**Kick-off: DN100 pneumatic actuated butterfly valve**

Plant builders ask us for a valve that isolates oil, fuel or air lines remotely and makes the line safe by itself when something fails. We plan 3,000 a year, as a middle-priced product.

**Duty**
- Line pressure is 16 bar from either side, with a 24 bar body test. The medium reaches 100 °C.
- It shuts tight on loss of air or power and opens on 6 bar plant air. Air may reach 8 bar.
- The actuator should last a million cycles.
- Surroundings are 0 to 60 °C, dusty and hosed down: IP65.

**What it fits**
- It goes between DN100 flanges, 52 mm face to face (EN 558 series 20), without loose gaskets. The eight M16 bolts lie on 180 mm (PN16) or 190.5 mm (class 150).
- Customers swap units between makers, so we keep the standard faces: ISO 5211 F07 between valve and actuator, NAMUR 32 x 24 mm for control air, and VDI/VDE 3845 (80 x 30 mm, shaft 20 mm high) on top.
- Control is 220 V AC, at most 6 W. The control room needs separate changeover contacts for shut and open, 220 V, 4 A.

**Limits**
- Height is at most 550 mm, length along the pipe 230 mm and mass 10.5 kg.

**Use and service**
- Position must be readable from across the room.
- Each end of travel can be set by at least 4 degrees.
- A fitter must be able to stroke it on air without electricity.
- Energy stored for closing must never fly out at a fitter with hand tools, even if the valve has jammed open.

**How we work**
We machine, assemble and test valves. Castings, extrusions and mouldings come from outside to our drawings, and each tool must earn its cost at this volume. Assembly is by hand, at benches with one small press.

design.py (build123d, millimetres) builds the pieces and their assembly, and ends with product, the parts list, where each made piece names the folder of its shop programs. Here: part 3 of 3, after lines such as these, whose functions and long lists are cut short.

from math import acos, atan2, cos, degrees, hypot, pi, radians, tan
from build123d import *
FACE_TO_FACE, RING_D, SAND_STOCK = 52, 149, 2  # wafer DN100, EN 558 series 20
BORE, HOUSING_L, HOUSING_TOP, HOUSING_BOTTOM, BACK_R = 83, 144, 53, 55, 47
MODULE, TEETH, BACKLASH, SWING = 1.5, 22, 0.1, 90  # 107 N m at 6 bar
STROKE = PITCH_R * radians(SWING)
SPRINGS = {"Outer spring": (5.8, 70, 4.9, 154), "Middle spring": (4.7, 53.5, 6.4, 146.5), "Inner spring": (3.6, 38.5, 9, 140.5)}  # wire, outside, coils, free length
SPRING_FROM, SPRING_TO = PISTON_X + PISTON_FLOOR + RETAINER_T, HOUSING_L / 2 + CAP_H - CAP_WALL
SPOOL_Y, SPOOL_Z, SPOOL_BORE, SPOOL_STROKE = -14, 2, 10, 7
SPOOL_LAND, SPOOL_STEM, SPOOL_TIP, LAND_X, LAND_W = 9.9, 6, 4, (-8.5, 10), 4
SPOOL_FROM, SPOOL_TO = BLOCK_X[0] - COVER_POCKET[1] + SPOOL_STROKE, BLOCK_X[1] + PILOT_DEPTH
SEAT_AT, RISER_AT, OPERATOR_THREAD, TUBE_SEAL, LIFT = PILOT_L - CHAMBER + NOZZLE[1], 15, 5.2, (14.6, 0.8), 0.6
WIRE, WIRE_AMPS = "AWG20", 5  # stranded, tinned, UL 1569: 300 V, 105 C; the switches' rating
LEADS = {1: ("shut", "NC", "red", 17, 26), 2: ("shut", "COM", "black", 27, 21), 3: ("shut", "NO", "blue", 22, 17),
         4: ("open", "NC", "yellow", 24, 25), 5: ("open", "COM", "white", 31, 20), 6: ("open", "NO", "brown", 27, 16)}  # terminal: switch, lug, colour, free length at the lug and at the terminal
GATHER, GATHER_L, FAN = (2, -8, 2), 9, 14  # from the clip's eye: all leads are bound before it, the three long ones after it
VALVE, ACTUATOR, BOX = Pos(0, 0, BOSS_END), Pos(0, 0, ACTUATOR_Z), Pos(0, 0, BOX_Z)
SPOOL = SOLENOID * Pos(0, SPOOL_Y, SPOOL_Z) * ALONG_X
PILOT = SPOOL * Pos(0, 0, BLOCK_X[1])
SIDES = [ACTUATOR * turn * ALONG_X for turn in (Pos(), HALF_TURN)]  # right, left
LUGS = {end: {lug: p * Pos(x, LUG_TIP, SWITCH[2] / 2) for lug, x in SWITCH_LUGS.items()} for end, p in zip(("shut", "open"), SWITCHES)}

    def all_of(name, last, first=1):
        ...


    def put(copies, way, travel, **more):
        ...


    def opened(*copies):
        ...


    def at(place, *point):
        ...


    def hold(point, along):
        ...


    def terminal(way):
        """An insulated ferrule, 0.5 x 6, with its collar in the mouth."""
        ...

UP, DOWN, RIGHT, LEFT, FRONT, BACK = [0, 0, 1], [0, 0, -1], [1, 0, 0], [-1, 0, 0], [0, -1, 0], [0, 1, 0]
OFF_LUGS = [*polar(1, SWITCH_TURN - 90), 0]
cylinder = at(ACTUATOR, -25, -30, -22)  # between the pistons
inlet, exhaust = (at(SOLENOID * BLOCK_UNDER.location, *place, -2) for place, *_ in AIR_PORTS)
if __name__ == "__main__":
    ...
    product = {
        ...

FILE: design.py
        "stops": [{"joint": "valve", "at": 0, "between": ["Stop cam-1", "Stop screw-1"]}, {"joint": "valve", "at": SWING, "between": ["Stop cam-1", "Stop screw-2"]},
                  {"joint": "spool", "at": 0, "between": ["Spool-1", "Pilot block-1"]}, {"joint": "spool", "at": SPOOL_STROKE, "between": ["Spool-1", "End cover-1"]},
                  {"joint": "plunger", "at": 0, "between": ["Plunger-1", "Pilot block-1"]}, {"joint": "plunger", "at": LIFT, "between": ["Plunger-1", "Pilot tube-1"]},
                  *[{"joint": "override", "at": a, "between": ["Manual override-1", "Override pin-1"]} for a in (0, 90)]],
        "couples": [{"follows": f"{side} piston", "drive": "valve", "ratio": STROKE / SWING, "between": [f"Piston-{k}", "Pinion-1"]} for k, side in ((1, "right"), (2, "left"))],
        "followers": [{"joint": f"{end} switch", "between": [f"Switch lever-{k}", f"Switch cam-{k}"], "toward": -1} for k, end in ((1, "shut"), (2, "open"))],
        "springs": [*[{"copy": f"{name}-{i + 1}", "from": [f"{side} piston", at(SIDES[i], 0, 0, SPRING_FROM)], "to": ["frame", at(SIDES[i], 0, 0, SPRING_TO)]}
                      for i, side in enumerate(("right", "left")) for name in SPRINGS],
                    {"copy": "Spool spring-1", "from": ["frame", at(SPOOL, 0, 0, SPOOL_FROM - SPOOL_STROKE)], "to": ["spool", at(SPOOL, 0, 0, LAND_X[0] - LAND_W / 2)]}],
        "harnesses": [{
            "name": "Switch leads", "after": "Switch screw-1",
            "ends": {**{f"{end} {lug}": {"on": f"Switch-{k}", "by": "solder", "at": at(p, 0, 0, 0), "out": OFF_LUGS, "after": f"Switch-{k}"} for k, (end, lugs) in enumerate(LUGS.items(), 1) for lug, p in lugs.items()},
                     **{f"X{way}": terminal(way) for way in LEADS}},
            "holds": {"gather": hold(GATHER, [-1, 1, -1]), "clip": {"by": "Lead clip-1", "after": "Lead clip-1", **hold((0, 0, 0), BACK)}, "fan": hold((0, FAN, 0), BACK)},
            "runs": [*[[f"{end} {lug}", free, "gather"] for end, lug, _, free, _ in LEADS.values()], ["gather", GATHER_L, "clip"], {"via": ["clip", FAN, "fan"], "cover": "ties"},
                     *[["fan" if end == "shut" else "clip", free, f"X{way}"] for way, (end, *_, free) in LEADS.items()]],
            "wires": [[f"{end} {lug}", f"{end} {lug}.1", f"X{way}.1", f"{WIRE} {colour}", WIRE_AMPS] for way, (end, lug, colour, *_) in LEADS.items()],
        }],
        "order": [
            {"put": ["Body-1"]}, *[{"put": [f"Stem bush-{k}"], "path": [[0, 0, z], [-60, 0, 0]]} for k, z in ((1, 35), (2, -35))], put("Stem bush-3", UP, 45), put("Seat-1", LEFT, 60), put("Disc-1", LEFT, 60),
            put("Stem-1", UP, 260), put("Stem seal-1", UP, 35), put("Stem washer-1", UP, 35), opened("Stem circlip-1"), put("Stem washer-2", UP, 35), opened("Neck circlip-1"),
            put("Disc pin-1", LEFT, 45), put("Square reducer-1", UP, 25),
            {"group": "pinion", "steps": [{"put": ["Pinion-1"]}, opened("Lower bearing-1", "Upper bearing-1"), put("Lower seal-1", DOWN, 10), put("Upper seal-1", UP, 30)]},
            *[{"group": f"piston {k}", "steps": [{"put": [f"Piston-{k}"]}, put(f"Piston seal-{k}", way, 25), opened(f"Piston band-{k}"), put(f"Rack guide-{k}", side, 15)]} for k, way, side in ((1, RIGHT, FRONT), (2, LEFT, BACK))],
            *[{"group": f"spring pack {k}", "steps": [  # closed in a press
                {"put": [cap]}, put([f"{name}-{k}" for name in SPRINGS], way, 55), *[put(f"{name}-{k}", way, 55) for name in ("Spring retainer", "Tie spacer", "Tie washer", "Tie bolt", "Cap seal")]]}
              for k, way, cap in ((1, LEFT, "Right cap-1"), (2, RIGHT, "Left cap-1"))],
            {"group": "actuator", "steps": [
                {"put": ["Housing-1"]}, put("Inner washer-1", DOWN, 105), {"put": ["Stop cam-1"], "path": [[0, 0, -20], [100, 0, 0]]}, put("@pinion", DOWN, 135),
                put("Outer washer-1", UP, 25), put("Thrust washer-1", UP, 25), opened("Pinion circlip-1"), put("@piston 1", RIGHT, 105), put("@piston 2", LEFT, 105),
                *[step for k, way in ((1, RIGHT), (2, LEFT)) for step in (put(f"@spring pack {k}", way, 45), put(all_of("Cap screw", 4 * k, 4 * k - 3), way, 55))],
                put(all_of("Stop seal", 2), FRONT, 10), put(all_of("Stop washer", 2), FRONT, 10), put(all_of("Stop nut", 2), FRONT, 10), put(all_of("Stop screw", 2), FRONT, 55), put("Position cap-1", UP, 25)]},
            put("@actuator", UP, 30), *[{"put": [f"Flange {kind}-{k}" for k in pair], "path": [[0, 0, -27], [x, 0, 0]]} for kind in ("washer", "bolt") for pair, x in (((1, 4), 90), ((2, 3), -90))],
            {"group": "spool", "steps": [{"put": ["Spool-1"]}, put("Spool seal-1", LEFT, 25), put("Spool seal-2", RIGHT, 40), put("Pilot piston-1", RIGHT, 10), put("Pilot seal-1", RIGHT, 10)]},
            {"group": "override", "steps": [{"put": ["Manual override-1"]}, put("Override seal-1", DOWN, 10)]},
            {"group": "solenoid", "steps": [
                {"put": ["Valve block-1"]}, put("@spool", RIGHT, 65), put("Spool spring-1", LEFT, 25), put("End cover-1", LEFT, 10), put(all_of("Cover screw", 2), LEFT, 15), put("Feed seal-1", RIGHT, 15),
                put("Pilot block-1", RIGHT, 20), put(all_of("Pilot screw", 2), RIGHT, 30), put("Feed plug-1", DOWN, 10), put("@override", UP, 20), put("Override pin-1", RIGHT, 15),
                put("Tube seal-1", RIGHT, 10), put(["Pilot tube-1", "Plunger-1"], RIGHT, 15), put("Coil-1", RIGHT, 45), put("Coil nut-1", RIGHT, 15),
                put("Plug gasket-1", DOWN, 15), put("Coil plug-1", DOWN, 15), put("Plug washer-1", DOWN, 10), put("Plug screw-1", DOWN, 35), put(all_of("Port seal", 2), BACK, 10)]},
            put("@solenoid", FRONT, 20), put(all_of("Block screw", 2), FRONT, 35),
            {"group": "box shaft", "steps": [
                {"put": ["Box shaft-1"]}, put("Shaft seal-1", DOWN, 30), put("Shaft seal-2", UP, 30), put("Shaft clip-2", LEFT, 20), put("Switch cam-1", UP, 50), put("Cam spring-1", UP, 50),
                put("Switch cam-2", UP, 40), put("Shaft clip-3", LEFT, 20)]},
            {"group": "lid", "steps": [
                {"put": ["Box lid-1"]}, put("Lid bush-1", UP, 15), put("Lid seal-1", DOWN, 10), put("Indicator-1", UP, 25), put("Shroud-1", UP, 30), put("Dome seal-1", UP, 30), put("Dome-1", UP, 35), put(all_of("Dome bolt", 4), UP, 15)]},
            *[{"group": f"switch {k}", "steps": [{"put": [f"Switch-{k}", f"Switch lever-{k}"]}, put(all_of("Lug sleeve", 3 * k, 3 * k - 2), OFF_LUGS, 10)]} for k in (1, 2)],  # soldered and sleeved on the bench
            {"group": "box", "steps": [
                {"put": ["Box base-1"]}, put("Base bush-1", UP, 30), put("@box shaft", UP, 50), put(["Shaft clip-1", "Shaft clip-4"], LEFT, 20), put("Terminal strip-1", UP, 20), put(all_of("Strip screw", 2), UP, 15),
                put("@switch 1", UP, 55), put("@switch 2", UP, 45), put(all_of("Switch screw", 2), UP, 30), put("Lead clip-1", UP, 30), put("Clip screw-1", UP, 30),
                put("Earth washer-1", UP, 15), put("Earth lock washer-1", UP, 15), put("Earth screw-1", UP, 15),
                *[put(f"Entry {kind}-{k}", way, 15) for kind in ("seal", "plug") for k, way in ((1, FRONT), (2, BACK))], put("@lid", UP, 50), put(all_of("Lid screw", 4), UP, 25),
                put("Bridge-1", DOWN, 25), put(all_of("Box washer", 4), DOWN, 15), put(all_of("Box bolt", 4), DOWN, 15)]},
            put(all_of("Foot", 2), UP, 10), put(all_of("Foot washer", 4), UP, 15), put(all_of("Foot bolt", 4), UP, 15), put("@box", UP, 30),
            *[{"put": [f"Side nut-{k}"], "path": [[x, 0, 0], [0, y, 0]]} for k, x, y in ((1, -0.5, -60), (2, -0.5, 60), (3, 0.5, 60), (4, 0.5, -60))],
            *[step for first, way in ((1, RIGHT), (3, LEFT)) for step in (put(all_of("Side washer", first + 1, first), way, 10), put(all_of("Side bolt", first + 1, first), way, 15))],
        ],
        "show": [{"move": {"plunger": LIFT}, "seconds": 0.3}, {"move": {"spool": SPOOL_STROKE}, "seconds": 0.3}, {"move": {"valve": SWING}, "seconds": 2.2},
                 {"move": {"plunger": 0}, "seconds": 0.6}, {"move": {"spool": 0}, "seconds": 0.3}, {"move": {"valve": 0}, "seconds": 2.2}],
        "stands": False,
        "mounted": ["Body-1"],
        "spec": {
            "mates": [["Body-1", "wafer valve 100", at(VALVE, FACE_TO_FACE / 2, 0, 0), RIGHT], ["Body-1", "F07 valve top"], ["Housing-1", "F07 actuator"], ["Housing-1", "NAMUR pad"], ["Valve block-1", "NAMUR valve"], ["Valve block-1", "G1/4 port"]],
            "size": [229, None, 486],
            "grams": 9800,
            "volts": 220,
            "watts": 5,
            "ip": 65,
            "work": [{"drive": "right piston", "by": "fluid", "out": "valve", "travel": SWING, "newtons": 40300, "rated": 6490}],
            "loads": [{"in": "Body-1", "bar": 16}, {"in": "Housing-1", "bar": 8}, {"joint": "valve", "newton_metres": 40.3}],
            "flows": [{"of": "mineral oil", "bar": 16, "in": at(VALVE, -22, 25, 0), "out": at(VALVE, 22, 25, 0), "open": {"valve": SWING}, "shut": {"valve": 0}, "bore": 35},  # each side of the hub
                      {"of": "air", "bar": 6, "in": inlet, "out": cylinder, "open": {"spool": SPOOL_STROKE}, "shut": {"spool": 0}, "bore": 3},
                      {"of": "air", "bar": 6, "in": cylinder, "out": exhaust, "open": {"spool": 0}, "shut": {"spool": SPOOL_STROKE}, "bore": 3},
                      {"of": "air", "bar": 6, "in": inlet, "out": at(PILOT, 0, -2, RISER_AT), "bore": 2},
                      *[{"of": "air", "bar": 0, "in": at(side, 0, 38, HOUSING_L / 2), "out": exhaust, "bore": 2.5} for side in SIDES]],  # the spring chambers breathe
        },
    }
